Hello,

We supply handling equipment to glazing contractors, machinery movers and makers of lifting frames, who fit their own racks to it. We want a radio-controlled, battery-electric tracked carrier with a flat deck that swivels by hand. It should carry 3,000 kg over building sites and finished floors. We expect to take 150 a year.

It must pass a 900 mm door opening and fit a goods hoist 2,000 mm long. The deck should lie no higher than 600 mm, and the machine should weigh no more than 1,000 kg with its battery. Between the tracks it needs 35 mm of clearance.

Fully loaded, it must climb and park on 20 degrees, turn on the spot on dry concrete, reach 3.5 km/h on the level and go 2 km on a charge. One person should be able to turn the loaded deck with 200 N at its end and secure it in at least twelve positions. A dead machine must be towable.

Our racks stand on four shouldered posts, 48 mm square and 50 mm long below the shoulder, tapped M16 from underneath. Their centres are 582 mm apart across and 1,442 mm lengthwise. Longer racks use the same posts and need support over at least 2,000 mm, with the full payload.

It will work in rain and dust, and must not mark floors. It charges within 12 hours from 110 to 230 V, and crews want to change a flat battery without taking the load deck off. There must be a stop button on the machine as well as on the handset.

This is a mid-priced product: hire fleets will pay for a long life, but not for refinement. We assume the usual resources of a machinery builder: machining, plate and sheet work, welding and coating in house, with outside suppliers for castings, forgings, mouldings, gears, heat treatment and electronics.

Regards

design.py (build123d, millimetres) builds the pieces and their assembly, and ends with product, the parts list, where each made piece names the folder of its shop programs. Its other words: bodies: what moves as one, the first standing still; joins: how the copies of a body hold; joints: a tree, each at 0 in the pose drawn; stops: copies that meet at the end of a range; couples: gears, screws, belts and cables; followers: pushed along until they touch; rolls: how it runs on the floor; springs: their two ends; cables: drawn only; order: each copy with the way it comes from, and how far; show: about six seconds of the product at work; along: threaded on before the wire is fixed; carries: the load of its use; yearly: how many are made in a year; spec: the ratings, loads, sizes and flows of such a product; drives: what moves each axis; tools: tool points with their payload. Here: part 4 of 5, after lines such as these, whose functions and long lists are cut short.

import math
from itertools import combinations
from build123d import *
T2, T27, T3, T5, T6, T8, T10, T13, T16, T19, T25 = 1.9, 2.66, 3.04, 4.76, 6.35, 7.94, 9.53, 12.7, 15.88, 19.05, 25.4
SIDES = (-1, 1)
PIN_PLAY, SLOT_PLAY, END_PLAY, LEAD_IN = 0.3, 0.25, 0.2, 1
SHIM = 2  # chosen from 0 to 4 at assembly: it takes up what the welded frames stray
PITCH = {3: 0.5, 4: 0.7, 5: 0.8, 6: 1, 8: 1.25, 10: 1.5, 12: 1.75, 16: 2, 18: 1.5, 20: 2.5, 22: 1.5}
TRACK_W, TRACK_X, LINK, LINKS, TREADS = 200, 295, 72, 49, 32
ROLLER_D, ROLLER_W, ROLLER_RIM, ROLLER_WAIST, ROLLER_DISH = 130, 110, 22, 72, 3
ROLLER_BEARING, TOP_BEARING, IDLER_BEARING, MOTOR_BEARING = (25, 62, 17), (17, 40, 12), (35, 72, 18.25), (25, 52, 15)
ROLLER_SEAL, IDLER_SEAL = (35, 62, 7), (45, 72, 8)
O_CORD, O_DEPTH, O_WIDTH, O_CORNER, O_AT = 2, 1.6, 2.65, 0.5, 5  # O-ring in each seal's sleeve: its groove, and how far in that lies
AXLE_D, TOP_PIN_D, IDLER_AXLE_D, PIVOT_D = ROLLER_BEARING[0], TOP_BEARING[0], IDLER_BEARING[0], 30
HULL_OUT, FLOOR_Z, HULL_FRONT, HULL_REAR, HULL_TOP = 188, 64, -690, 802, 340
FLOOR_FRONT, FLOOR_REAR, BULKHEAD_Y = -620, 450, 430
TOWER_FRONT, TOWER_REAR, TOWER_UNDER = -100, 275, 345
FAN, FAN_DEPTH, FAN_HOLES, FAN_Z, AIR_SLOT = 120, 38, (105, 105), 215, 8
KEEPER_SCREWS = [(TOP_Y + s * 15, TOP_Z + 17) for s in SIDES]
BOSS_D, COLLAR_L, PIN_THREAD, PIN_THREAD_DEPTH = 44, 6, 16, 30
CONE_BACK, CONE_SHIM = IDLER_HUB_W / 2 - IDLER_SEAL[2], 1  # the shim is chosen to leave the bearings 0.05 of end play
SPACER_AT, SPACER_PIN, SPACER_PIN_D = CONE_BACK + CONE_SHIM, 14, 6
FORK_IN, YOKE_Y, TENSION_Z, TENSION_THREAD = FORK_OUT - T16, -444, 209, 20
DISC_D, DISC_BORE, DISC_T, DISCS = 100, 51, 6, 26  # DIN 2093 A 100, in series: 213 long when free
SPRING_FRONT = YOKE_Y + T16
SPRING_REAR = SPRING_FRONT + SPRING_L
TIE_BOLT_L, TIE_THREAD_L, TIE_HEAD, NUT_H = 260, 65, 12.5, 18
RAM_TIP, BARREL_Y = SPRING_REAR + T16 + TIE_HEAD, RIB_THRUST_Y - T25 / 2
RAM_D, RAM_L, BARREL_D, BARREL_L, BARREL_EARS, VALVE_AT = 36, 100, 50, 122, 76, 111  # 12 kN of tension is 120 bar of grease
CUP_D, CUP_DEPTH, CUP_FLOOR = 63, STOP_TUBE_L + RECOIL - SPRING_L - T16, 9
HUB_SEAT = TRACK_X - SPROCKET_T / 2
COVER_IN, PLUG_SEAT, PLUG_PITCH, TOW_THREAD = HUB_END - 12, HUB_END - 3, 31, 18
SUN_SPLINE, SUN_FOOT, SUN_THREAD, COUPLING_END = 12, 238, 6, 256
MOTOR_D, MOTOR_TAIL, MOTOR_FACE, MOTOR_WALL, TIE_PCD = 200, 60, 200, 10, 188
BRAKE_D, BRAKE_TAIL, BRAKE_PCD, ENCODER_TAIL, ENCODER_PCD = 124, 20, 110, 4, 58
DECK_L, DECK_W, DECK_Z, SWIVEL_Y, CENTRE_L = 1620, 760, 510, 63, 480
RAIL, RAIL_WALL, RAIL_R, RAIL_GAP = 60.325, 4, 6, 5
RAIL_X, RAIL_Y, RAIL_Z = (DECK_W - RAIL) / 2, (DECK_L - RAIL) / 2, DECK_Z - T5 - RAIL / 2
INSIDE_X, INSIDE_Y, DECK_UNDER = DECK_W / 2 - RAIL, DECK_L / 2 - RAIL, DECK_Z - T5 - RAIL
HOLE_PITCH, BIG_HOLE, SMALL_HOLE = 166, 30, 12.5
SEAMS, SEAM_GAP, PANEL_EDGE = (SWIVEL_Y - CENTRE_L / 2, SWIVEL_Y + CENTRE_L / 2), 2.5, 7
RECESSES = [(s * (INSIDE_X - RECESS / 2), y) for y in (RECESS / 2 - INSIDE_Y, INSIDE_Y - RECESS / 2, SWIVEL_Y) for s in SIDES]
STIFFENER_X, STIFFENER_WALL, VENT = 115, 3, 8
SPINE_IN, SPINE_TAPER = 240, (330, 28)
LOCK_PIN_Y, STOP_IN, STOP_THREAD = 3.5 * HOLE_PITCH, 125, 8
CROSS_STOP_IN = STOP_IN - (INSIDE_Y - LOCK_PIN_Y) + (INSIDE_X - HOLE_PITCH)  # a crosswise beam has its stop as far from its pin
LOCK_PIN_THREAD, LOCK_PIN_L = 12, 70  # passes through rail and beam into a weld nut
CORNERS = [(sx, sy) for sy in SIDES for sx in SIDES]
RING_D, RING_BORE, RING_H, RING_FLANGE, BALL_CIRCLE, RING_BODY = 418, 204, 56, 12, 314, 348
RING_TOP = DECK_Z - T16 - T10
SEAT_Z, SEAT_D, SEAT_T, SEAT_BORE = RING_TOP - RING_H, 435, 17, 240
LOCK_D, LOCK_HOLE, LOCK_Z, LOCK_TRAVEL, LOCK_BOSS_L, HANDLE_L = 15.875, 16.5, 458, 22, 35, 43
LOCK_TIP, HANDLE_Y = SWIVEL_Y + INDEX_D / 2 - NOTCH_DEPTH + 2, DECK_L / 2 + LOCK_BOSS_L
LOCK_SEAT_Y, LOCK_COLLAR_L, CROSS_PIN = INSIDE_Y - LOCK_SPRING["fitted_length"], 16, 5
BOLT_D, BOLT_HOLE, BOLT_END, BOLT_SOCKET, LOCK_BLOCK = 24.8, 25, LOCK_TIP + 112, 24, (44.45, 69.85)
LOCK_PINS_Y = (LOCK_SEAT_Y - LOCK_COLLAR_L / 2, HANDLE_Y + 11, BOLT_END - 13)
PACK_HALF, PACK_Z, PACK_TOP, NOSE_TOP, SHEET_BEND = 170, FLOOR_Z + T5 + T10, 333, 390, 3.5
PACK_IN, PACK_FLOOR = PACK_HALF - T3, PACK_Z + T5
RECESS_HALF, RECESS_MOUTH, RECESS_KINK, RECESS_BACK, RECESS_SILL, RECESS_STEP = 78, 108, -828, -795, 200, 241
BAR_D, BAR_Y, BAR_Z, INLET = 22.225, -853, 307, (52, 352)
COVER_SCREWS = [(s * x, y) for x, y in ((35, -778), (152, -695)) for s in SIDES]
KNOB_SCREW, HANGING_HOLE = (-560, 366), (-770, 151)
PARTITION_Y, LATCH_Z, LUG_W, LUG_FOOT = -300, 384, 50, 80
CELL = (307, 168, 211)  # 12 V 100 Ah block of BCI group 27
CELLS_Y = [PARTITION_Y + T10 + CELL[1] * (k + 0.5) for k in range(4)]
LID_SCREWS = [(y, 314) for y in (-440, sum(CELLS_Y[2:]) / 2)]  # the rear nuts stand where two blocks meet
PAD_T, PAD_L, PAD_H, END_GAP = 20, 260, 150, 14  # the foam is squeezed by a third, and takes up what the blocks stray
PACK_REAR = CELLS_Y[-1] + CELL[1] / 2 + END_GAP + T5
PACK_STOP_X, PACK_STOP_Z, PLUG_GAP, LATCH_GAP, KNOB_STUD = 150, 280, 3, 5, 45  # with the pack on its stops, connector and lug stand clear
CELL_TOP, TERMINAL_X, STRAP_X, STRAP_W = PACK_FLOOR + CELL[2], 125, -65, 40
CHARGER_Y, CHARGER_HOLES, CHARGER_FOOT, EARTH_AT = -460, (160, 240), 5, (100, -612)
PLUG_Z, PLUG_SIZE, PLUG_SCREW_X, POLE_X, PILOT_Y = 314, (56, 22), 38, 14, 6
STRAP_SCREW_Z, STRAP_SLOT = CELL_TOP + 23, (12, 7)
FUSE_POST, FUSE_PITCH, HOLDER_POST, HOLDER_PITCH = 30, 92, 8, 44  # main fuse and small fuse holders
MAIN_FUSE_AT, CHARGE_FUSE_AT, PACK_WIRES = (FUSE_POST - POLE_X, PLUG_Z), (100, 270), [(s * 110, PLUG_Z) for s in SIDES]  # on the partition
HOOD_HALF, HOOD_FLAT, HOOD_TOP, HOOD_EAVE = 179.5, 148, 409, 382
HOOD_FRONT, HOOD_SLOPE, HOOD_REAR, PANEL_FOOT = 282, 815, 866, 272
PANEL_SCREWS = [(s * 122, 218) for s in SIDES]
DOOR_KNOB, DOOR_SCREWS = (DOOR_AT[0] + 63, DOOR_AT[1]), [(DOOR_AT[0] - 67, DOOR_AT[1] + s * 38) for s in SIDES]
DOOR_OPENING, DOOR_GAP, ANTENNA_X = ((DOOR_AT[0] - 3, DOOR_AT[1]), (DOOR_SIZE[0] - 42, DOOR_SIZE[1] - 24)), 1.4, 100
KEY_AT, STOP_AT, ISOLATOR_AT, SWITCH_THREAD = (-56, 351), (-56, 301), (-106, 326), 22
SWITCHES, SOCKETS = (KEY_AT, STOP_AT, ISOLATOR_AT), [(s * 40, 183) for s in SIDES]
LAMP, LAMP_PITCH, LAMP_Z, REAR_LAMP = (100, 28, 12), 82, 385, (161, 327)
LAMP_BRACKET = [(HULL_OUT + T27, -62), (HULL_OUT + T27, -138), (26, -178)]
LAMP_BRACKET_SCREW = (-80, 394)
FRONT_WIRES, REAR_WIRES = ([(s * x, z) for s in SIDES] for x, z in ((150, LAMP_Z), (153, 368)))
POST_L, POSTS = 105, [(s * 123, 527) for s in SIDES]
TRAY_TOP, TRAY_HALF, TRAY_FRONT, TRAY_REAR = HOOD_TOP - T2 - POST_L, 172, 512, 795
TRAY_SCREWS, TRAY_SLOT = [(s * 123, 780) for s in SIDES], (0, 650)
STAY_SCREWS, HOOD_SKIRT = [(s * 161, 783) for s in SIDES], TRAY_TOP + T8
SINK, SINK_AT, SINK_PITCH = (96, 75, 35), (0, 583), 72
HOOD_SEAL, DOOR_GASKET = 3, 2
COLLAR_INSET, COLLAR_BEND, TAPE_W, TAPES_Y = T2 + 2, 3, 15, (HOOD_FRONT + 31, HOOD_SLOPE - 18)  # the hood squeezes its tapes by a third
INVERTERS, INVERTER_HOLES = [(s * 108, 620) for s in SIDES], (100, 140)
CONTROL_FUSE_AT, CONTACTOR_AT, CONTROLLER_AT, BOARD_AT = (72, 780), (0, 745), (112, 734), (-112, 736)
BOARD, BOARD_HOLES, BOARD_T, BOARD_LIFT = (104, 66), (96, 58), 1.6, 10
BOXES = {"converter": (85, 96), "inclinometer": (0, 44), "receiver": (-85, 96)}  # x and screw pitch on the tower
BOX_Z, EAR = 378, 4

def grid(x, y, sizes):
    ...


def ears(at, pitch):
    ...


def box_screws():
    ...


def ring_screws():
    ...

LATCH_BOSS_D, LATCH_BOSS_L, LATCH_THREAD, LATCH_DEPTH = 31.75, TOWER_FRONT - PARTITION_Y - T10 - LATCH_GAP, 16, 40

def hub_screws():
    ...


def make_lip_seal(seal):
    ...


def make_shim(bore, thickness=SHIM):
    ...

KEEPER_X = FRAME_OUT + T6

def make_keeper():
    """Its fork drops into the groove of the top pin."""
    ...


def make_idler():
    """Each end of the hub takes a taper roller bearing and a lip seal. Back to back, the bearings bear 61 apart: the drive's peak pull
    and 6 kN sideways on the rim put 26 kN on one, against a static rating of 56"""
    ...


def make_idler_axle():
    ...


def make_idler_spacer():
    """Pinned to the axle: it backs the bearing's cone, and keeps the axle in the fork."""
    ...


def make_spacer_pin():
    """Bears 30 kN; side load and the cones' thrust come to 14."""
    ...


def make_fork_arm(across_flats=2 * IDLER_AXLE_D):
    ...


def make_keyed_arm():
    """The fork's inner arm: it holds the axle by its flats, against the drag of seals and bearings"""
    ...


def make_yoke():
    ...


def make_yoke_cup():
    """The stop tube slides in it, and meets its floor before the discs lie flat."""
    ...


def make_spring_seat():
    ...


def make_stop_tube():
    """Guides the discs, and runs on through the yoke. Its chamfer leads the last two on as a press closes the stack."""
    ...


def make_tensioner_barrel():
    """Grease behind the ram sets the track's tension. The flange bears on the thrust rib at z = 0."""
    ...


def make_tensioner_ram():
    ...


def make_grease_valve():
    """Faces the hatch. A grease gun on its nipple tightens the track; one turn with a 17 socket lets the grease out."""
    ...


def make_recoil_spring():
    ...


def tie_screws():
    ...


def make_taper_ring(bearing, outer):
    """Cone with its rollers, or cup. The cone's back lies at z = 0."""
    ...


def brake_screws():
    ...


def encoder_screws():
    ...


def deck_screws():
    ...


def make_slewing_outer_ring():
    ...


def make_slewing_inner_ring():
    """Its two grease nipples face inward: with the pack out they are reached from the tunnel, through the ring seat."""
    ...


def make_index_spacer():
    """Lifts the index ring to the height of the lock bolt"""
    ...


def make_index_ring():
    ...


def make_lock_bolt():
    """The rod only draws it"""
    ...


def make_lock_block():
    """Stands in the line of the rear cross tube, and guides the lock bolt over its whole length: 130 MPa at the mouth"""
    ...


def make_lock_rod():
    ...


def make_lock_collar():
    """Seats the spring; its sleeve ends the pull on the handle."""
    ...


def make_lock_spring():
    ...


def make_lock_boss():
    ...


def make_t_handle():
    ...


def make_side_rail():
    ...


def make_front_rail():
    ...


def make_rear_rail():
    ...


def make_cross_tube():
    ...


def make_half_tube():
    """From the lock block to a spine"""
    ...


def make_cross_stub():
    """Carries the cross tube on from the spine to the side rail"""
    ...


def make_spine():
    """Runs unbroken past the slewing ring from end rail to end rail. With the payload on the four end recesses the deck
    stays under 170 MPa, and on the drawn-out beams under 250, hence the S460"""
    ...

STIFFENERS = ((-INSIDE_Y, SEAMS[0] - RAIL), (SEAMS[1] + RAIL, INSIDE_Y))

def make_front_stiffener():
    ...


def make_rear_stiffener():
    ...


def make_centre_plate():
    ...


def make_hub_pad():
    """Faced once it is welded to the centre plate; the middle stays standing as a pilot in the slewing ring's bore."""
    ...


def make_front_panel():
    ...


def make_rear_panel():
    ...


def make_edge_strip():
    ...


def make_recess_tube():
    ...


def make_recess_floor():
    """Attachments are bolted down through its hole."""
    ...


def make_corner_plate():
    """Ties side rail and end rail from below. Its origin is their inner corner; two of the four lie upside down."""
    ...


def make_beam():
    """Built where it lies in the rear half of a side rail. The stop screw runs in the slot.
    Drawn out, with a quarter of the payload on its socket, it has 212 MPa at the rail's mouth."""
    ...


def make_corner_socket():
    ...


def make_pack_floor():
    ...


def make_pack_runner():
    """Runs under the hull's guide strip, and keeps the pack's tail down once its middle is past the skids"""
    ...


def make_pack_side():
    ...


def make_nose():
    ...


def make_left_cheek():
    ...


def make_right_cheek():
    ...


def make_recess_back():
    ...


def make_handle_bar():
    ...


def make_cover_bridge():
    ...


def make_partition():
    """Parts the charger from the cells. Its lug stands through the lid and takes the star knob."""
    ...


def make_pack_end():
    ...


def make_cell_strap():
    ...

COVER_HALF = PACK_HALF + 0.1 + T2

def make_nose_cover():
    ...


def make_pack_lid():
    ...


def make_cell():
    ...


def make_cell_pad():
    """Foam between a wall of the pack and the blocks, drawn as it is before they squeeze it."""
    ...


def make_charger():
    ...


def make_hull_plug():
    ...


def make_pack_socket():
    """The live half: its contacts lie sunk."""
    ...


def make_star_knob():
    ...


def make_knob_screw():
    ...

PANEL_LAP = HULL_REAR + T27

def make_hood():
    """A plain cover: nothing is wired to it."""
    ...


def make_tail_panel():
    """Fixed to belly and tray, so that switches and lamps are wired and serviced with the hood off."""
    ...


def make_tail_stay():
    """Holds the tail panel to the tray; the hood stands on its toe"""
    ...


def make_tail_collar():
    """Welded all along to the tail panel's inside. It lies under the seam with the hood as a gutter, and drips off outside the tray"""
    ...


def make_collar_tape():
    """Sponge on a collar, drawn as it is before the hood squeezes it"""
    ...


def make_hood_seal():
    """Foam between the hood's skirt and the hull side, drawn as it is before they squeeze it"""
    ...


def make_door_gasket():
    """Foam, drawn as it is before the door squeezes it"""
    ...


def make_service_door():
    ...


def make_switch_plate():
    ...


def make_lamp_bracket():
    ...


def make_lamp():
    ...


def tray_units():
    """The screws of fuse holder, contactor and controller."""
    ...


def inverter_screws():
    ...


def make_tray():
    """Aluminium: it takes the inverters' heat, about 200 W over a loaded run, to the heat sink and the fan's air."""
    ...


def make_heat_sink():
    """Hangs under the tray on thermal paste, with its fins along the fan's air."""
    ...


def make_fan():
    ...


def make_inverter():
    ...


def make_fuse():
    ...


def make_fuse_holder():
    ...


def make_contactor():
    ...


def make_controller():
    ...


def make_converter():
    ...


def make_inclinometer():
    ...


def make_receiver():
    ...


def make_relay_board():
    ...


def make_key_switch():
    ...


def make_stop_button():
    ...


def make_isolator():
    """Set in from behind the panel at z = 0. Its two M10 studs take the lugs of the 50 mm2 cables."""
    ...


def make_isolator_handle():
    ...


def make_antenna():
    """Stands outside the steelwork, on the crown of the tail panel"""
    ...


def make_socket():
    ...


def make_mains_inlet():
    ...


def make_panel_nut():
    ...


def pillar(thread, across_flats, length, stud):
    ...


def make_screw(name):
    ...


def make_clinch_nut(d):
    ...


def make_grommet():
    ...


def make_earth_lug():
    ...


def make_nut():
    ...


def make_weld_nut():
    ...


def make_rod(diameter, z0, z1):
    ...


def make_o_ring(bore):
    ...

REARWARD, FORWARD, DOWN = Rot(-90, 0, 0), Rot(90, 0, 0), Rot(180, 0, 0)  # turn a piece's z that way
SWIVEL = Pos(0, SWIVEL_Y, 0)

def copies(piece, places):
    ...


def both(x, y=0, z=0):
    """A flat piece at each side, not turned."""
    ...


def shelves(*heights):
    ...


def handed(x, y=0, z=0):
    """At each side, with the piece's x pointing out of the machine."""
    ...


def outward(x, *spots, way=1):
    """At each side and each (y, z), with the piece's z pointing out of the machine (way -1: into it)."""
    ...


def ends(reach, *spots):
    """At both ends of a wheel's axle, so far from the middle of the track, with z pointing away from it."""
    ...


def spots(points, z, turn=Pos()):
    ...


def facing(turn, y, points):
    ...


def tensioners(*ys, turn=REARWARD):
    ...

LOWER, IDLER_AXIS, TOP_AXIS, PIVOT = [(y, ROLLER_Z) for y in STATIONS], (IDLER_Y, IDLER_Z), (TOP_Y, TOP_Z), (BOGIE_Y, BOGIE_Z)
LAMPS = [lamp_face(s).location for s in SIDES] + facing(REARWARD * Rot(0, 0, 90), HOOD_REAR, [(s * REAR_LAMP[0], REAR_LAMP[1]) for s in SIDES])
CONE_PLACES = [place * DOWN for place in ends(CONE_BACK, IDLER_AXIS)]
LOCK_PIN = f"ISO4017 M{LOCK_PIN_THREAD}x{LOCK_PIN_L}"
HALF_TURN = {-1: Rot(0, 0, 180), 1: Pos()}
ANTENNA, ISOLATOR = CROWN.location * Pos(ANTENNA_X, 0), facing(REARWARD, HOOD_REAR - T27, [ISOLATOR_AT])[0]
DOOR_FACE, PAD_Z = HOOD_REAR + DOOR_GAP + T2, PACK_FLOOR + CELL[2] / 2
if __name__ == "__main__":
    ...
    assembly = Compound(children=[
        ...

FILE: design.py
        *copies(make_shim(TOP_PIN_D), outward(TRACK_X - ROLLER_W / 2 - END_PLAY - SHIM, TOP_AXIS)),  # Top shim
        *copies(make_keeper(), both(KEEPER_X + T3 / 2, *TOP_AXIS)),  # Keeper
        *copies(make_screw("ISO7380 M4x8"), outward(KEEPER_X + T3, *KEEPER_SCREWS)),  # Keeper screw
        *copies(make_idler(), outward(TRACK_X, IDLER_AXIS)),  # Idler
        *copies(make_taper_ring(IDLER_BEARING, False), CONE_PLACES),  # Idler bearing inner
        *copies(make_taper_ring(IDLER_BEARING, True), CONE_PLACES),  # Idler bearing outer
        *copies(make_shim(IDLER_AXLE_D, CONE_SHIM), ends(CONE_BACK, IDLER_AXIS)),  # Cone shim
        *copies(make_lip_seal(IDLER_SEAL), ends(CONE_BACK, IDLER_AXIS)),  # Idler seal
        *copies(make_o_ring(IDLER_AXLE_D), ends(SPACER_AT + O_AT, IDLER_AXIS)),  # Idler O-ring
        *copies(make_idler_spacer(), ends(SPACER_AT, IDLER_AXIS)),  # Idler spacer
        *copies(make_spacer_pin(), [place * Pos(0, -IDLER_SEAL[0] / 2) * REARWARD for place in ends(SPACER_AT + SPACER_PIN, IDLER_AXIS)]),  # Spacer pin
        *copies(make_shim(IDLER_AXLE_D), ends(FORK_IN - SHIM, IDLER_AXIS)),  # Idler shim
        *copies(make_idler_axle(), outward(TRACK_X, IDLER_AXIS)),  # Idler axle
        *copies(make_fork_arm(), both(TRACK_X + FORK_IN + T16 / 2)),  # Fork arm
        *copies(make_keyed_arm(), both(TRACK_X - FORK_IN - T16 / 2)),  # Keyed arm
        *copies(make_yoke(), tensioners(YOKE_Y, turn=Pos())),  # Yoke
        *copies(make_yoke_cup(), tensioners(YOKE_Y, turn=FORWARD)),  # Yoke cup
        *copies(make_recoil_spring(), tensioners(SPRING_FRONT)),  # Recoil spring
        *copies(make_spring_seat(), tensioners(SPRING_REAR)),  # Spring seat
        *copies(make_stop_tube(), tensioners(SPRING_REAR, turn=FORWARD)),  # Stop tube
        *copies(make_screw(f"ISO4014 M{TENSION_THREAD}x{TIE_BOLT_L}"), tensioners(SPRING_REAR + T16)),  # Tie bolt
        *copies(make_nut(), tensioners(YOKE_Y - CUP_DEPTH - CUP_FLOOR, turn=FORWARD)),  # Preload nut
        *copies(make_tensioner_barrel(), [place * REARWARD for place in handed(TRACK_X, BARREL_Y, TENSION_Z)]),  # Tensioner barrel
        *copies(make_tensioner_ram(), tensioners(RAM_TIP)),  # Tensioner ram
        *copies(make_grease_valve(), outward(TRACK_X + BARREL_D / 2, (BARREL_Y + VALVE_AT, TENSION_Z))),  # Grease valve
        *copies(make_screw("ISO4762 M6x35"), [place * Pos(*p) for place in tensioners(BARREL_Y + T25) for p in ears((0, 0), BARREL_EARS)]),  # Barrel screw
        Pos(0, SWIVEL_Y, SEAT_Z) * make_slewing_outer_ring(),  # Slewing outer ring-1
        Pos(0, SWIVEL_Y, SEAT_Z) * make_slewing_inner_ring(),  # Slewing inner ring-1
        Pos(0, SWIVEL_Y, SEAT_Z + RING_FLANGE) * make_index_spacer(),  # Index spacer-1
        Pos(0, SWIVEL_Y, SEAT_Z + RING_FLANGE + T10) * make_index_ring(),  # Index ring-1
        *copies(make_screw("ISO4762 M12x50"), [SWIVEL * p for p in spots(ring_screws(), SEAT_Z + RING_FLANGE + T10 + T16)]),  # Ring screw
        *copies(make_screw("ISO4762 M12x25"), [SWIVEL * p for p in spots(deck_screws(), RING_TOP + T10)]),  # Deck screw
        Pos(0, SWIVEL_Y, DECK_Z) * make_centre_plate(),  # Centre plate-1
        Pos(0, SWIVEL_Y, RING_TOP) * make_hub_pad(),  # Hub pad-1

        *copies(make_side_rail(), [Pos(s * RAIL_X, 0, RAIL_Z) * HALF_TURN[s] for s in SIDES]),  # Side rail
        Pos(0, -RAIL_Y, RAIL_Z) * Rot(0, 0, -90) * make_front_rail(),  # Front rail-1
        Pos(0, RAIL_Y, RAIL_Z) * Rot(0, 0, 90) * make_rear_rail(),  # Rear rail-1
        Pos(0, SEAMS[0] - RAIL / 2, RAIL_Z) * Rot(0, 0, 90) * make_cross_tube(),  # Cross tube-1
        *copies(make_half_tube(), spots([(s * (SPINE_IN + LOCK_BLOCK[0] / 2) / 2, SEAMS[1] + RAIL / 2) for s in SIDES], RAIL_Z, Rot(0, 0, 90))),  # Half tube
        Pos(0, SEAMS[1], DECK_Z - T5) * make_lock_block(),  # Lock block-1
        *copies(make_cross_stub(), spots([(sx * (SPINE_IN + T13 + INSIDE_X) / 2, y + s * RAIL / 2) for y, s in zip(SEAMS, SIDES) for sx in SIDES], RAIL_Z, Rot(0, 0, 90))),  # Cross stub
        *copies(make_spine(), both(SPINE_IN + T13 / 2)),  # Spine
        *copies(make_front_stiffener(), both(STIFFENER_X, sum(STIFFENERS[0]) / 2, RAIL_Z)),  # Front stiffener
        *copies(make_rear_stiffener(), both(STIFFENER_X, sum(STIFFENERS[1]) / 2, RAIL_Z)),  # Rear stiffener
        Pos(0, SEAMS[0], DECK_Z) * HALF_TURN[-1] * make_front_panel(),  # Front panel-1
        Pos(0, SEAMS[1], DECK_Z) * make_rear_panel(),  # Rear panel-1
        *copies(make_edge_strip(), [Pos(0, SWIVEL_Y, DECK_Z) * HALF_TURN[s] for s in SIDES]),  # Edge strip
        *copies(make_recess_tube(), spots(RECESSES, DECK_UNDER)),  # Recess tube
        *copies(make_recess_floor(), spots(RECESSES, DECK_UNDER + 6)),  # Recess floor
        *copies(make_corner_plate(), [Pos(sx * INSIDE_X, sy * INSIDE_Y, DECK_UNDER - T8 / 2) * Rot(90 - 90 * sy, 90 - 90 * sx, 0) for sx, sy in CORNERS]),  # Corner plate
        *copies(make_weld_nut(), [Pos(sx * INSIDE_X, sy * LOCK_PIN_Y, RAIL_Z) * Rot(0, -90 * sx, 0) for sx, sy in CORNERS]),  # Side nut
        *copies(make_weld_nut(), [Pos(sx * HOLE_PITCH, sy * INSIDE_Y, RAIL_Z) * Rot(90 * sy, 0, 0) for sx, sy in CORNERS]),  # End nut
        *copies(make_screw("ISO4017 M8x16"), spots([(sx * x, sy * y) for x, y in ((RAIL_X, INSIDE_Y - STOP_IN), (INSIDE_X - CROSS_STOP_IN, RAIL_Y)) for sx, sy in CORNERS], DECK_UNDER - T8, DOWN)),  # Stop screw
        *copies(make_beam(), [Pos(sx * RAIL_X, 0, RAIL_Z) * HALF_TURN[sy] for sx, sy in CORNERS]),  # Beam
        *copies(make_corner_socket(), spots([(sx * RAIL_X, sy * RAIL_Y) for sx, sy in CORNERS], RAIL_Z)),  # Corner socket
        *copies(make_screw(LOCK_PIN), [Pos(sx * DECK_W / 2, sy * LOCK_PIN_Y, RAIL_Z) * Rot(0, 90 * sx, 0) for sx, sy in CORNERS]),  # Lock pin
        Pos(0, DECK_L / 2, LOCK_Z) * REARWARD * make_lock_boss(),  # Lock boss-1
        Pos(0, 0, LOCK_Z) * REARWARD * make_lock_bolt(),  # Lock bolt-1
        Pos(0, 0, LOCK_Z) * REARWARD * make_lock_rod(),  # Lock rod-1
        Pos(0, LOCK_SEAT_Y, LOCK_Z) * REARWARD * make_lock_collar(),  # Lock collar-1
        Pos(0, LOCK_SEAT_Y, LOCK_Z) * REARWARD * make_lock_spring(),  # Lock spring-1
        Pos(0, HANDLE_Y, LOCK_Z) * REARWARD * make_t_handle(),  # T handle-1
        *copies(make_rod(CROSS_PIN, 0, 26), [Pos(-13, y, LOCK_Z) * Rot(0, 90, 0) for y in LOCK_PINS_Y]),  # Cross pin
        Pos(0, 0, PACK_Z) * make_pack_floor(),  # Pack floor-1
        *copies(make_pack_side(), both(PACK_HALF - T3 / 2)),  # Pack side
        *copies(make_pack_runner(), both(PACK_HALF + T8 / 2)),  # Pack runner
        Pos() * make_nose(),  # Nose-1
        Pos() * make_right_cheek(),  # Right cheek-1
        Pos() * make_left_cheek(),  # Left cheek-1
        Pos() * make_recess_back(),  # Recess back-1
        Pos(0, BAR_Y, BAR_Z) * make_handle_bar(),  # Handle bar-1
        Pos(0, 0, NOSE_TOP) * make_cover_bridge(),  # Cover bridge-1
        Pos(0, PARTITION_Y, 0) * make_partition(),  # Partition-1
        Pos(0, PACK_REAR, 0) * make_pack_end(),  # Pack end-1
        *copies(make_cell_pad(), [*(Pos(s * (PACK_IN - PAD_T / 2), y + CELL[1] / 2, PAD_Z) for s in SIDES for y in CELLS_Y[::2]), Pos(0, PACK_REAR - T5 - PAD_T / 2, PAD_Z) * Rot(0, 0, 90)]),  # Cell pad
        *copies(make_cell(), spots([(0, y) for y in CELLS_Y], PACK_FLOOR)),  # Battery block
        Pos(STRAP_X, 0, 0) * make_cell_strap(),  # Cell strap-1
        Pos(STRAP_X, PARTITION_Y, STRAP_SCREW_Z) * FORWARD * make_screw("ISO7380 M6x16"),  # Front strap screw-1
        Pos(STRAP_X, PACK_REAR, STRAP_SCREW_Z) * REARWARD * make_screw("ISO7380 M6x10"),  # Rear strap screw-1
        *copies(make_fuse(), facing(REARWARD, PARTITION_Y + T10, [MAIN_FUSE_AT])),  # Main fuse
        *copies(make_fuse_holder(), facing(FORWARD, PARTITION_Y, [CHARGE_FUSE_AT])),  # Charge fuse
        *copies(make_screw("ISO4762 M4x12"), facing(REARWARD, PARTITION_Y + T10 + EAR, ears(MAIN_FUSE_AT, FUSE_PITCH)) + facing(FORWARD, PARTITION_Y - EAR, ears(CHARGE_FUSE_AT, HOLDER_PITCH))),  # Fuse screw
        *copies(make_grommet(), facing(REARWARD, TOWER_FRONT, FRONT_WIRES) + facing(FORWARD, TOWER_REAR, REAR_WIRES) + facing(REARWARD, PARTITION_Y, PACK_WIRES)),  # Grommet
        Pos(0, CHARGER_Y, PACK_FLOOR) * make_charger(),  # Charger-1
        *copies(make_screw("ISO7380 M5x10"), spots(grid(0, CHARGER_Y, CHARGER_HOLES), PACK_FLOOR + CHARGER_FOOT)),  # Charger screw
        Pos(*EARTH_AT, PACK_FLOOR) * make_earth_lug(),  # Earth lug-1
        Pos(*EARTH_AT, PACK_FLOOR + 1) * make_screw("ISO7380 M5x6"),  # Earth screw-1
        Pos(INLET[0], RECESS_BACK, INLET[1]) * FORWARD * make_mains_inlet(),  # Mains inlet-1
        Pos(0, PACK_REAR, PLUG_Z) * REARWARD * make_pack_socket(),  # Pack socket-1
        Pos(0, BULKHEAD_Y, PLUG_Z) * FORWARD * make_hull_plug(),  # Hull plug-1
        *copies(make_screw("ISO7380 M5x10"), [Pos(s * PLUG_SCREW_X, y, PLUG_Z) * turn for y, turn in ((PACK_REAR + EAR, REARWARD), (BULKHEAD_Y - EAR, FORWARD)) for s in SIDES]),  # Plug screw
        Pos() * make_pack_lid(),  # Pack lid-1
        *copies(make_screw("ISO7380 M4x8"), outward(COVER_HALF, *LID_SCREWS)),  # Lid screw
        *copies(make_clinch_nut(4), outward(PACK_IN, *LID_SCREWS, way=-1)),  # Lid nut
        Pos() * make_nose_cover(),  # Nose cover-1
        *copies(make_screw("ISO4762 M6x8"), spots(COVER_SCREWS, NOSE_TOP + T2)),  # Cover screw
        *copies(make_knob_screw(), outward(COVER_HALF, KNOB_SCREW) + facing(REARWARD, DOOR_FACE, [DOOR_KNOB])),  # Knob screw
        *copies(make_clinch_nut(6), outward(PACK_IN, KNOB_SCREW, way=-1) + facing(FORWARD, HOOD_REAR - T27, [DOOR_KNOB])),  # Knob nut
        Pos(0, PARTITION_Y, LATCH_Z) * FORWARD * make_star_knob(),  # Star knob-1
        Pos() * make_lamp_bracket(),  # Lamp bracket-1
        *copies(make_screw("ISO7380 M6x10"), outward(LAMP_BRACKET[0][0], LAMP_BRACKET_SCREW)),  # Bracket screw
        *copies(make_lamp(), LAMPS),  # Amber lamp
        *copies(make_screw("ISO7380 M4x12"), [lamp * Pos(s * LAMP_PITCH / 2, 0, 6) for lamp in LAMPS for s in SIDES]),  # Lamp screw
        *copies(make_clinch_nut(4), [lamp * Pos(s * LAMP_PITCH / 2, 0, -T27) * DOWN for lamp in LAMPS for s in SIDES]),  # Lamp nut
        Pos() * make_hood(),  # Hood-1
        *copies(make_hood_seal(), both(HOOD_HALF + HOOD_SEAL / 2)),  # Hood seal
        Pos() * make_tail_panel(),  # Tail panel-1
        Pos() * make_tail_collar(),  # Tail collar-1
        *copies(make_collar_tape(), spots([(0, y) for y in TAPES_Y], 0)),  # Collar tape
        *copies(make_tail_stay(), shelves(TRAY_TOP + T8 / 2)),  # Tail stay
        *copies(make_screw("ISO4762 M6x16"), spots(STAY_SCREWS, TRAY_TOP + T8)),  # Stay screw
        *copies(make_screw("ISO7380 M8x12"), spots(POSTS, HOOD_TOP)),  # Hood screw
        *copies(make_screw("ISO7380 M5x8"), facing(REARWARD, PANEL_LAP, PANEL_SCREWS)),  # Panel screw
        Pos(0, HOOD_REAR, 0) * make_door_gasket(),  # Door gasket-1
        Pos(0, HOOD_REAR + DOOR_GAP, 0) * make_service_door(),  # Service door-1
        *copies(make_screw("ISO7380 M4x8"), facing(REARWARD, DOOR_FACE, DOOR_SCREWS)),  # Door screw
        *copies(make_clinch_nut(4), facing(FORWARD, HOOD_REAR - T27, DOOR_SCREWS)),  # Door nut
        Pos(0, HOOD_REAR, 0) * make_switch_plate(),  # Switch plate-1
        *copies(make_key_switch(), facing(REARWARD, HOOD_REAR + T2, [KEY_AT])),  # Key switch
        *copies(make_stop_button(), facing(REARWARD, HOOD_REAR + T2, [STOP_AT])),  # Stop button
        ISOLATOR * make_isolator(),  # Isolator-1
        ISOLATOR * make_isolator_handle(),  # Isolator handle-1
        ISOLATOR * Pos(0, 0, 29) * make_screw("ISO7380 M4x12"),  # Handle screw-1
        ANTENNA * make_antenna(),  # Antenna-1
        *copies(make_socket(), facing(REARWARD, HULL_REAR, SOCKETS[:1])),  # Power socket
        *copies(make_socket(), facing(REARWARD, HULL_REAR, SOCKETS[1:])),  # Diagnostic socket
        *copies(make_panel_nut(), facing(FORWARD, HOOD_REAR - T27, [KEY_AT, STOP_AT]) + facing(REARWARD, HOOD_REAR + T2, [ISOLATOR_AT]) + facing(FORWARD, HULL_REAR - T5, SOCKETS) + facing(REARWARD, RECESS_BACK + T3, [INLET])),  # Panel nut
        ANTENNA * Pos(0, 0, -T27) * DOWN * make_panel_nut(),  # Antenna nut-1
        Pos(0, 0, TRAY_TOP) * make_tray(),  # Tray-1
        Pos(*SINK_AT, TRAY_TOP - T10) * DOWN * make_heat_sink(),  # Heat sink-1
        *copies(make_screw("ISO7380 M4x16"), spots(ears(SINK_AT, SINK_PITCH), TRAY_TOP)),  # Sink screw
        Pos(0, BULKHEAD_Y + T6, FAN_Z) * REARWARD * make_fan(),  # Fan-1
        *copies(make_screw("ISO4762 M4x45"), facing(REARWARD, BULKHEAD_Y + T6 + FAN_DEPTH, grid(0, FAN_Z, FAN_HOLES))),  # Fan screw
        *copies(pillar(8, 13, POST_L, 18), spots(POSTS, TRAY_TOP)),  # Hood post
        *copies(make_screw("ISO4762 M8x20"), spots(TRAY_SCREWS, TRAY_TOP)),  # Tray screw
        *copies(make_inverter(), spots(INVERTERS, TRAY_TOP)),  # Inverter
        *copies(make_screw("ISO4762 M6x16"), spots(inverter_screws(), TRAY_TOP + 7)),  # Inverter screw
        Pos(*CONTROL_FUSE_AT, TRAY_TOP) * make_fuse_holder(),  # Control fuse-1
        Pos(*CONTACTOR_AT, TRAY_TOP) * make_contactor(),  # Contactor-1
        Pos(*CONTROLLER_AT, TRAY_TOP) * make_controller(),  # Controller-1
        Pos(BOXES["converter"][0], TOWER_REAR, BOX_Z) * REARWARD * make_converter(),  # Converter-1
        Pos(BOXES["inclinometer"][0], TOWER_REAR, BOX_Z) * REARWARD * make_inclinometer(),  # Inclinometer-1
        Pos(BOXES["receiver"][0], TOWER_REAR, BOX_Z) * REARWARD * make_receiver(),  # Receiver-1
        *copies(make_screw("ISO4762 M4x12"), spots(tray_units(), TRAY_TOP + EAR) + facing(REARWARD, TOWER_REAR + EAR, box_screws())),  # Unit screw
        *copies(pillar(3, 5.5, BOARD_LIFT, 6), spots(grid(*BOARD_AT, BOARD_HOLES), TRAY_TOP)),  # Board pillar
        Pos(*BOARD_AT, TRAY_TOP + BOARD_LIFT) * make_relay_board(),  # Relay board-1
        *copies(make_screw("ISO4762 M3x6"), spots(grid(*BOARD_AT, BOARD_HOLES), TRAY_TOP + BOARD_LIFT + BOARD_T)),  # Board screw
    ])


# ---- The product: pieces, bodies, joins, joints, cables and order of assembly

GREY, RED, ZINC, BLACK = "#3f444e paint", "#d4141a paint", "zinc steel", "black plastic"
S355, S460, SHEET, C45, CRMO = "structural steel S355", "structural steel S460", "steel DC01", "steel C45", "alloy steel 42CrMo4"
REDUCER = "planetary hub reducer 86.2:1, three stages, 3500 Nm, oil filled, with pull-out sun shaft for towing"
MOTOR = "AC induction motor 48 V 5.3 kW IP67 with temperature sensor"
BRAKE = "spring-applied disc brake 48 V 40 W 30 Nm"
SLEWING_RING = "flanged four-point slewing ring 418 x 204 x 56, sealed"
TENSIONER = "grease track tensioner, ram 36 x 72 stroke, held by its check valve"
X, Y, Z = Vector(1, 0, 0), Vector(0, 1, 0), Vector(0, 0, 1)


def made(material, finish, *names, **more):
    return {name: {"folder": name.lower().replace(" ", "_"), "material": material, "finish": finish, **more} for name in names}


def unit(name, grams, finish=BLACK, material="steel", **more):
    return {"bought": name, "grams": grams, "finish": finish, "material": material, **more}


def thread(d, z0, z1, points=((0, 0),), male=False):
    return [{"male": male, "d": d, "pitch": PITCH[d], "from": [x, y, z0], "to": [x, y, z1]} for x, y in points]


def panel_unit(name, grams, finish=BLACK):
    return unit(name, grams, finish, "PA6-GF30", threads=thread(SWITCH_THREAD, 0, -16, male=True))


# Screws and the preload nuts are set with thread locker, except the grease valves, tow plugs, lock pins, knobs and earth screw. Those of drives and swivel are grade 10.9.
pieces = {
    **made(S355, GREY, "Hull floor", "Hull side", "Belly", "Bulkhead", "Front tower plate", "Rear tower plate", "Ring seat", "Motor flange", "Guide strip", "Tray bar",
           "Latch boss", "Right side plate", "Left side plate", "Right guard", "Left guard", "Guard gusset", "End plate", "Rear rib", "Middle rib", "Thrust rib", "Front rib", "Shelf", "Frame top",
           "Roller bracket", "Outer way", "Inner way", "Way web", "Bogie stop", "Inner axle boss", "Outer axle boss", "Pivot boss", "Pivot collar", "Inner top boss",
           "Outer top boss", "Access plate", "Rocker", "Pivot tube", "Fork arm", "Yoke", "Spring seat", "Stop tube",
           "Front panel", "Rear panel", "Edge strip", "Recess tube", "Recess floor", "Beam", "Corner socket",
           "Lock boss", "Cover bridge", "Partition", "Pack end", "Tower side", "Way brace", "Nose tie", "Yoke cup", "Pack runner",
           "Pack stop", "Bay floor", "Lock block", "Keyed arm", "Towing eye"),
    **made(S460, GREY, "Centre plate", "Hub pad", "Spine", "Side rail", "Front rail", "Rear rail", "Cross tube", "Half tube", "Cross stub", "Front stiffener", "Rear stiffener", "Corner plate"),
    **made("mild steel S235", GREY, "Pack floor", "Pack side", "Nose", "Right cheek", "Left cheek", "Recess back", "Handle bar", "Cell strap"),
    **made(SHEET, GREY, "Switch plate", "Hood collar"),
    **made(SHEET, RED, "Pack lid", "Nose cover", "Lamp bracket", "Hood", "Tail panel", "Tail collar", "Service door"),
    **made(S355, RED, "Tail stay"),
    **made(S355, ZINC, "Retainer", "Pivot washer", "Keeper", "Index spacer", "Index ring", "Lock collar"),
    **made("stainless steel 420", "stainless steel", "Roller spacer", "Idler spacer"),
    **made(C45, "#2b2e35 paint", "Roller", "Top roller"),
    **made("wear steel 450 HB", "#2b2e35 paint", "Sprocket"),
    **made("ductile iron", "#2b2e35 paint", "Idler"),
    **made(CRMO, ZINC, "Roller axle", "Bogie axle", "Pivot pin", "Top pin", "Idler axle", "Lock rod", "Lock bolt"),
    **made("stainless steel 304", "stainless steel", "Lock spring"),
    **made("aluminium 5052-H32", "aluminium", "Tray"),
    **made("acetal (POM)", BLACK, "Skid"),
    **made("foam", "black rubber", "Cell pad", "Hood seal", "Door gasket"),
    **made("FR4", "green plastic", "Relay board"),
    "Track": unit("non-marking rubber track 200 x 72 x 49 with steel cords and cores", 48000, "#a2a09e rubber", "rubber NR"),
    "Reducer spindle": unit(REDUCER, 13500, GREY, "ductile iron", threads=thread(6, MOTOR_FACE, MOTOR_FACE + 14, tie_screws())),
    "Reducer hub": unit(REDUCER, 12000, GREY, threads=thread(12, HUB_SEAT, HUB_SEAT - 18, hub_screws())),
    "Reducer cover": unit(REDUCER, 1700, GREY, threads=thread(TOW_THREAD, PLUG_SEAT, COVER_IN)),
    "Tow plug": unit(REDUCER, 28, GREY, threads=thread(TOW_THREAD, 0, COVER_IN - PLUG_SEAT, male=True)),
    "Face seal": unit(REDUCER, 400, "blackened steel"),
    "Hub bearing inner": unit(REDUCER, 850, "steel"),
    "Hub bearing outer": unit(REDUCER, 450, "steel"),
    "Slow planet": unit(REDUCER, 520, "steel"),
    "Middle planet": unit(REDUCER, 165, "steel"),
    "Fast planet": unit(REDUCER, 120, "steel"),
    "Planet carrier": unit(REDUCER, 1480, "steel"),
    "Fast carrier": unit(REDUCER, 770, "steel"),
    "Sun gear": unit(REDUCER, 140, "steel"),
    "Sun shaft": unit(REDUCER, 130, "steel", threads=thread(SUN_THREAD, COVER_IN - END_PLAY, COVER_IN - 12)),
    "Motor coupling": unit(REDUCER, 310, "steel"),
    "Motor case": unit(MOTOR, 3900, "aluminium", "aluminium", threads=thread(6, MOTOR_TAIL, MOTOR_TAIL + MOTOR_WALL, brake_screws())),
    "Motor stator": unit(MOTOR, 7600, "steel"),
    "Winding head": unit(MOTOR, 1100, "copper", "copper"),
    "Motor rotor": unit(MOTOR, 6400, "steel"),
    "Motor bearing inner": unit(MOTOR, 45, "steel"),
    "Motor bearing outer": unit(MOTOR, 85, "steel"),
    "Brake body": unit(BRAKE, 3000, ZINC, threads=thread(4, BRAKE_TAIL, BRAKE_TAIL + 10, encoder_screws())),
    "Brake disc": unit(BRAKE, 300, "#6b5a45 plastic"),
    "Encoder": unit("magnetic shaft encoder 12 V, 64 pulses", 90, BLACK, "PA6-GF30"),
    **{f"Top bearing {ring}": {"bought": "BEARING 6203"} for ring in ("inner", "outer")},
    "Roller bearing inner": unit("ball bearing 6305-2RS", 75, "steel"),
    "Roller bearing outer": unit("ball bearing 6305-2RS", 155, "steel"),
    "Roller seal": unit("radial shaft seal DIN 3760 AS 35 x 62 x 7", 20, "black rubber", "rubber NBR"),
    "Idler seal": unit("radial shaft seal DIN 3760 AS 45 x 72 x 8", 28, "black rubber", "rubber NBR"),
    "Roller O-ring": {"bought": f"ORING {AXLE_D}x{O_CORD}"},
    "Idler O-ring": {"bought": f"ORING {IDLER_AXLE_D}x{O_CORD}"},
    **{name: unit(f"shim rings DIN 988 {size} x {SHIM}", grams, "steel")
       for name, size, grams in (("Roller shim", "25 x 35", 7), ("Pivot shim", "30 x 42", 11), ("Idler shim", "35 x 45", 10), ("Top shim", "17 x 24", 4), ("End shim", "17 x 24", 4))},
    "Cone shim": unit(f"shim ring DIN 988 35 x 45 x {CONE_SHIM}", 5, "steel"),
    "Spacer pin": unit("coiled spring pin ISO 8748 6 x 45, heavy duty", 7, "blackened steel", "spring steel"),
    "Collar tape": unit("self-adhesive closed-cell EPDM foam tape 15 x 3, cut to length", 3, "black rubber", "foam"),
    "Greaser bolt": unit("hexagon bolt M16 x 25 with grease bore and flush nipple", 70, ZINC, threads=thread(PIN_THREAD, 0, -25, male=True)),
    "Tensioner barrel": unit(TENSIONER, 1300, ZINC, threads=thread(6, 0, -TIE_HEAD, ears((0, 0), BARREL_EARS)) + [
        {"male": False, "d": 12, "pitch": PITCH[12], "from": [BARREL_D / 2, 0, VALVE_AT], "to": [BARREL_D / 2 - 14, 0, VALVE_AT]}]),
    "Tensioner ram": unit(TENSIONER, 790, "chrome"),
    "Grease valve": unit("track adjuster grease valve M12 with nipple", 35, ZINC, threads=thread(12, 0, -12, male=True)),
    "Idler bearing inner": unit("taper roller bearing 30207, packed with grease", 215, "steel"),
    "Idler bearing outer": unit("taper roller bearing 30207, packed with grease", 115, "steel"),
    "Pivot bush": unit("flanged bronze bush 30 x 36 x 30", 85, "bronze", "phosphor bronze"),
    "Recoil spring": unit(f"stack of {DISCS} disc springs DIN 2093 A {DISC_D}", 7100, "blackened steel", "spring steel"),
    "Tie bolt": unit(f"hexagon bolt ISO 4014 M20 x {TIE_BOLT_L}, grade 5.6, plain", 710, GREY, threads=thread(TENSION_THREAD, TIE_THREAD_L - TIE_BOLT_L, -TIE_BOLT_L, male=True)),
    **{name: unit("circlip DIN 471 25 x 1.2", 2, "blackened steel", "spring steel", flexible=True) for name in ("Axle circlip", "Roller circlip")},
    "Pivot circlip": unit("circlip DIN 471 30 x 1.5", 3, "blackened steel", "spring steel", flexible=True),
    "Slewing outer ring": unit(SLEWING_RING, 9500, GREY),
    "Slewing inner ring": unit(SLEWING_RING, 9500, GREY, threads=thread(12, RING_H, RING_H - 18, deck_screws())),
    "T handle": unit("T handle 86 with 16 bore", 60, "#33363d plastic", "PA6-GF30"),
    "Star knob": unit(f"star knob 58 with M16 x {KNOB_STUD} stud and locking patch", 175, BLACK, threads=thread(LATCH_THREAD, 0, -KNOB_STUD, male=True)),
    "Knob screw": unit("knob screw 28 with M6 x 10 stud and locking patch", 10, "#2b2e35 plastic", threads=thread(6, 0, -10, male=True)),
    "Battery block": unit("AGM lead battery 12 V 100 Ah", 29000, "#55585c plastic", "ABS"),
    "Charger": unit("battery charger 110-230 V to 48 V 13 A, sealed, with drive-inhibit contact", 4200, "aluminium", "aluminium"),
    "Mains inlet": panel_unit("mains inlet 230 V IP67 with 10 A fuse, earth pin and cap", 60, "chrome"),
    "Hull plug": unit("blind-mate battery plug, 2 poles 48 V 350 A and 2 pilot contacts, floating by 3", 150, "#8a8d91 plastic", "PC"),
    "Pack socket": unit("blind-mate battery socket, 2 poles 48 V 350 A and 2 pilot contacts, finger-safe", 150, "#8a8d91 plastic", "PC"),
    "Earth lug": unit("ring terminal M5 with toothed face", 2, "nickel", "copper"),
    "Grommet": unit("grommet 9 x 16 for 9.5 plate", 3, "black rubber", "rubber EPDM"),
    "Amber lamp": unit("amber LED hazard lamp 12 V 2 W IP67 with gasket and lead", 45, "#ffb400 plastic", "PC"),
    "Key switch": panel_unit("key switch 48 V 5 A", 60),
    "Stop button": panel_unit("emergency stop button 48 V 6 A, two contacts", 60, "red plastic"),
    "Isolator": unit("battery isolator switch 48 V 350 A with two M10 studs", 380, BLACK, "PA6-GF30", threads=thread(SWITCH_THREAD, 0, 14, male=True) + thread(4, 26, 15)),
    "Isolator handle": unit("handle of the battery isolator", 15, "red plastic", "PA6-GF30"),
    "Antenna": panel_unit("low-profile radio antenna IP67 with coaxial lead", 50),
    "Fan": unit("axial fan 120 x 120 x 38, 12 V 6 W, IP68", 300, BLACK, "PBT-GF30"),
    "Heat sink": unit("extruded heat sink 96 x 75 x 35", 320, "aluminium", "aluminium", threads=thread(4, 0, 8, ears((0, 0), SINK_PITCH))),
    "Power socket": panel_unit("accessory socket 12 V 5 A with cap", 30),
    "Diagnostic socket": panel_unit("CAN diagnostic socket with cap", 30),
    **{name: unit("lock nut M22 x 1.5", 10, "nickel", "brass", threads=thread(SWITCH_THREAD, 0, 5)) for name in ("Panel nut", "Antenna nut")},
    **{name: unit("weld nut DIN 929 M12", 14, GREY, threads=thread(LOCK_PIN_THREAD, 0, 10)) for name in ("Side nut", "End nut")},
    "Hood post": unit("hexagon pillar M8 x 105, male and female", 120, ZINC, threads=thread(8, 0, -18, male=True) + thread(8, POST_L, POST_L - 18)),
    "Board pillar": unit("hexagon pillar M3 x 10, male and female", 2, "nickel", "brass", threads=thread(3, 0, -6, male=True) + thread(3, BOARD_LIFT, BOARD_LIFT - 6.9)),
    "Inverter": unit("AC motor inverter 48 V 275 A with brake output and CAN", 1200, "#26282c plastic", "aluminium"),
    "Main fuse": unit("fuse 300 A 58 V in its holder", 120, BLACK, "PA6-GF30"),
    "Charge fuse": unit("fuse 20 A 58 V in its holder", 30, BLACK, "PA6-GF30"),
    "Control fuse": unit("fuse 5 A 58 V in its holder", 30, BLACK, "PA6-GF30"),
    "Contactor": unit("main contactor 48 V 350 A with precharge resistor, coil 12 V 8 W", 450, BLACK, "PA6-GF30"),
    "Controller": unit("vehicle controller 12 V 3 W with CAN", 350, "aluminium", "aluminium"),
    "Converter": unit("DC converter 48 V to 12 V 15 A, fused", 350, "aluminium", "aluminium"),
    "Inclinometer": unit("two-axis inclinometer 12 V with CAN", 60, BLACK, "PA6-GF30"),
    "Receiver": unit("radio receiver 12 V with CAN and stop relay", 250, "#e0b020 plastic", "PA6-GF30"),
    "Deck screw": {"bought": "ISO4762 M12x25", "finish": "blackened steel"},
    "Sprocket screw": {"bought": "ISO4762 M12x35", "finish": "blackened steel"},
    "Cover screw": {"bought": "ISO4762 M6x8", "finish": "blackened steel"},
    "Lock pin": {"bought": LOCK_PIN, "finish": GREY, "material": "steel"},
    "Stop screw": {"bought": "ISO4017 M8x16", "finish": "blackened steel"},
    **{name: {"bought": kind} for kind, names in {
        "ISO4017 M5x8": ["Access screw"], "ISO4017 M16x25": ["Pin bolt"], "ISO4762 M12x35": ["Flange screw"], "ISO4762 M12x50": ["Ring screw"],
        "ISO4762 M6x150": ["Motor screw"], "ISO4762 M8x20": ["Tray screw"], "ISO4762 M6x50": ["Brake screw"], "ISO4762 M6x16": ["Inverter screw", "Stay screw"],
        "ISO4762 M6x35": ["Barrel screw"], "ISO4762 M4x45": ["Fan screw"], "ISO7380 M4x16": ["Sink screw"],
        "ISO4762 M4x12": ["Encoder screw", "Unit screw", "Fuse screw"], "ISO4762 M4x10": ["Retainer screw"], "ISO4762 M3x6": ["Board screw"],
        "ISO7380 M4x8": ["Door screw", "Lid screw", "Keeper screw"], "ISO7380 M4x12": ["Lamp screw", "Handle screw"], "ISO7380 M5x6": ["Earth screw"],
        "ISO7380 M5x8": ["Panel screw"], "ISO7380 M5x10": ["Charger screw", "Plug screw"], "ISO7380 M6x16": ["Front strap screw"],
        "ISO7380 M6x10": ["Bracket screw", "Rear strap screw"], "ISO7380 M8x12": ["Hood screw"], "ISO10642 M5x12": ["Skid screw"], "CLINCH M4": ["Lid nut", "Lamp nut", "Door nut"], "CLINCH M6": ["Knob nut"],
        "ISO4032 M20": ["Preload nut"], "ISO2338 5x26": ["Cross pin"]}.items() for name in names},
}

bodies, joins, joints, stops, couples, followers, springs, drive_list, order = {"chassis": []}, [], [], [], [], [], [], [], []


def numbered(name, *numbers):
    return [f"{name}-{n}" for n in numbers]


def run(name, first, last):
    return numbered(name, *range(first, last + 1))


def put(names, way=None, travel=60):
    step = {"put": [names] if isinstance(names, str) else names}
    return {**step, "from": tuple(way), "travel": travel} if way else step


def weld(piece, *others):
    """MAG welds."""
    joins.extend([piece, other, "weld"] for other in others)


def joint(name, kind, on, at, axis, **more):
    joints.append({"name": name, "type": kind, "on": on, "moves": name, "at": tuple(at), "axis": tuple(axis), **more})


def wheel(name, on, at, body, kind, index, *rings):
    """A wheel on two pressed-in bearings, with those rings at each end: its body, its hinge, and the group in which it is built."""
    pair = lambda piece: numbered(piece, 2 * index - 1, 2 * index)
    inner, outer = pair(f"{kind} bearing inner"), pair(f"{kind} bearing outer")
    pressed = outer + (pair(f"{kind} seal") if f"{kind} seal" in rings else [])
    bodies[name] = [body, *pressed]
    bodies[on] += inner + [copy for ring in rings for copy in pair(ring) if copy not in pressed]
    joins.extend([ring, body, "press"] for ring in pressed)
    joint(name, "hinge", on, at, X)
    steps = [put(body), *(put([a, b], X * e, 40) for a, b, e in zip(inner, outer, SIDES)), *(put(copy, X * e, 30) for ring in rings for copy, e in zip(pair(ring), SIDES))]
    return {"group": name, "steps": steps}


# Hull and track frames are welded and coated first. The tower, and each flat hull side with its motor flange, are welded and machined by themselves
HULL_SIDES, TOWER_SIDES, TOWER_PLATES = numbered("Hull side", 1, 2), numbered("Tower side", 1, 2), ["Front tower plate-1", "Rear tower plate-1"]
for name in ("Hull floor-1", "Belly-1", "Bulkhead-1", "Tray bar-1", "Tray bar-2"):
    weld(name, *HULL_SIDES)
for name in (*TOWER_PLATES, "Ring seat-1"):
    weld(name, *TOWER_SIDES)
weld("Hull floor-1", "Bulkhead-1")
weld("Towing eye-1", "Belly-1", *HULL_SIDES)
weld("Ring seat-1", *TOWER_PLATES)
weld("Latch boss-1", "Front tower plate-1")
weld("Bulkhead-1", "Bay floor-1", *numbered("Pack stop", 1, 2))
weld("Rear tower plate-1", "Bay floor-1", "Hood collar-1")

weld("Hood collar-1", "Bay floor-1", *TOWER_SIDES)
order += [{"group": f"hull side {k}", "steps": [put(f"Hull side-{k}"), put(f"Motor flange-{k}", X * s), put(f"Guide strip-{k}", -X * s)]} for k, s in enumerate(SIDES, 1)]
order += [{"group": "tower", "steps": [put("Ring seat-1"), put(TOWER_PLATES, -Z), put(TOWER_SIDES[0], -X), put(TOWER_SIDES[1], X), put("Latch boss-1", -Y)]},
          put("Hull floor-1"), put("@hull side 1", -X), put("@hull side 2", X), put("Belly-1", Y, 400), put("Towing eye-1", Y), put("Bulkhead-1", Z, 300), put(numbered("Pack stop", 1, 2), Z, 100),
          put(numbered("Tray bar", 1, 2), Z, 100), put("@tower", Z), put("Bay floor-1", Y, 170), put("Hood collar-1", Y)]

running_gear, tracks_on = [], []
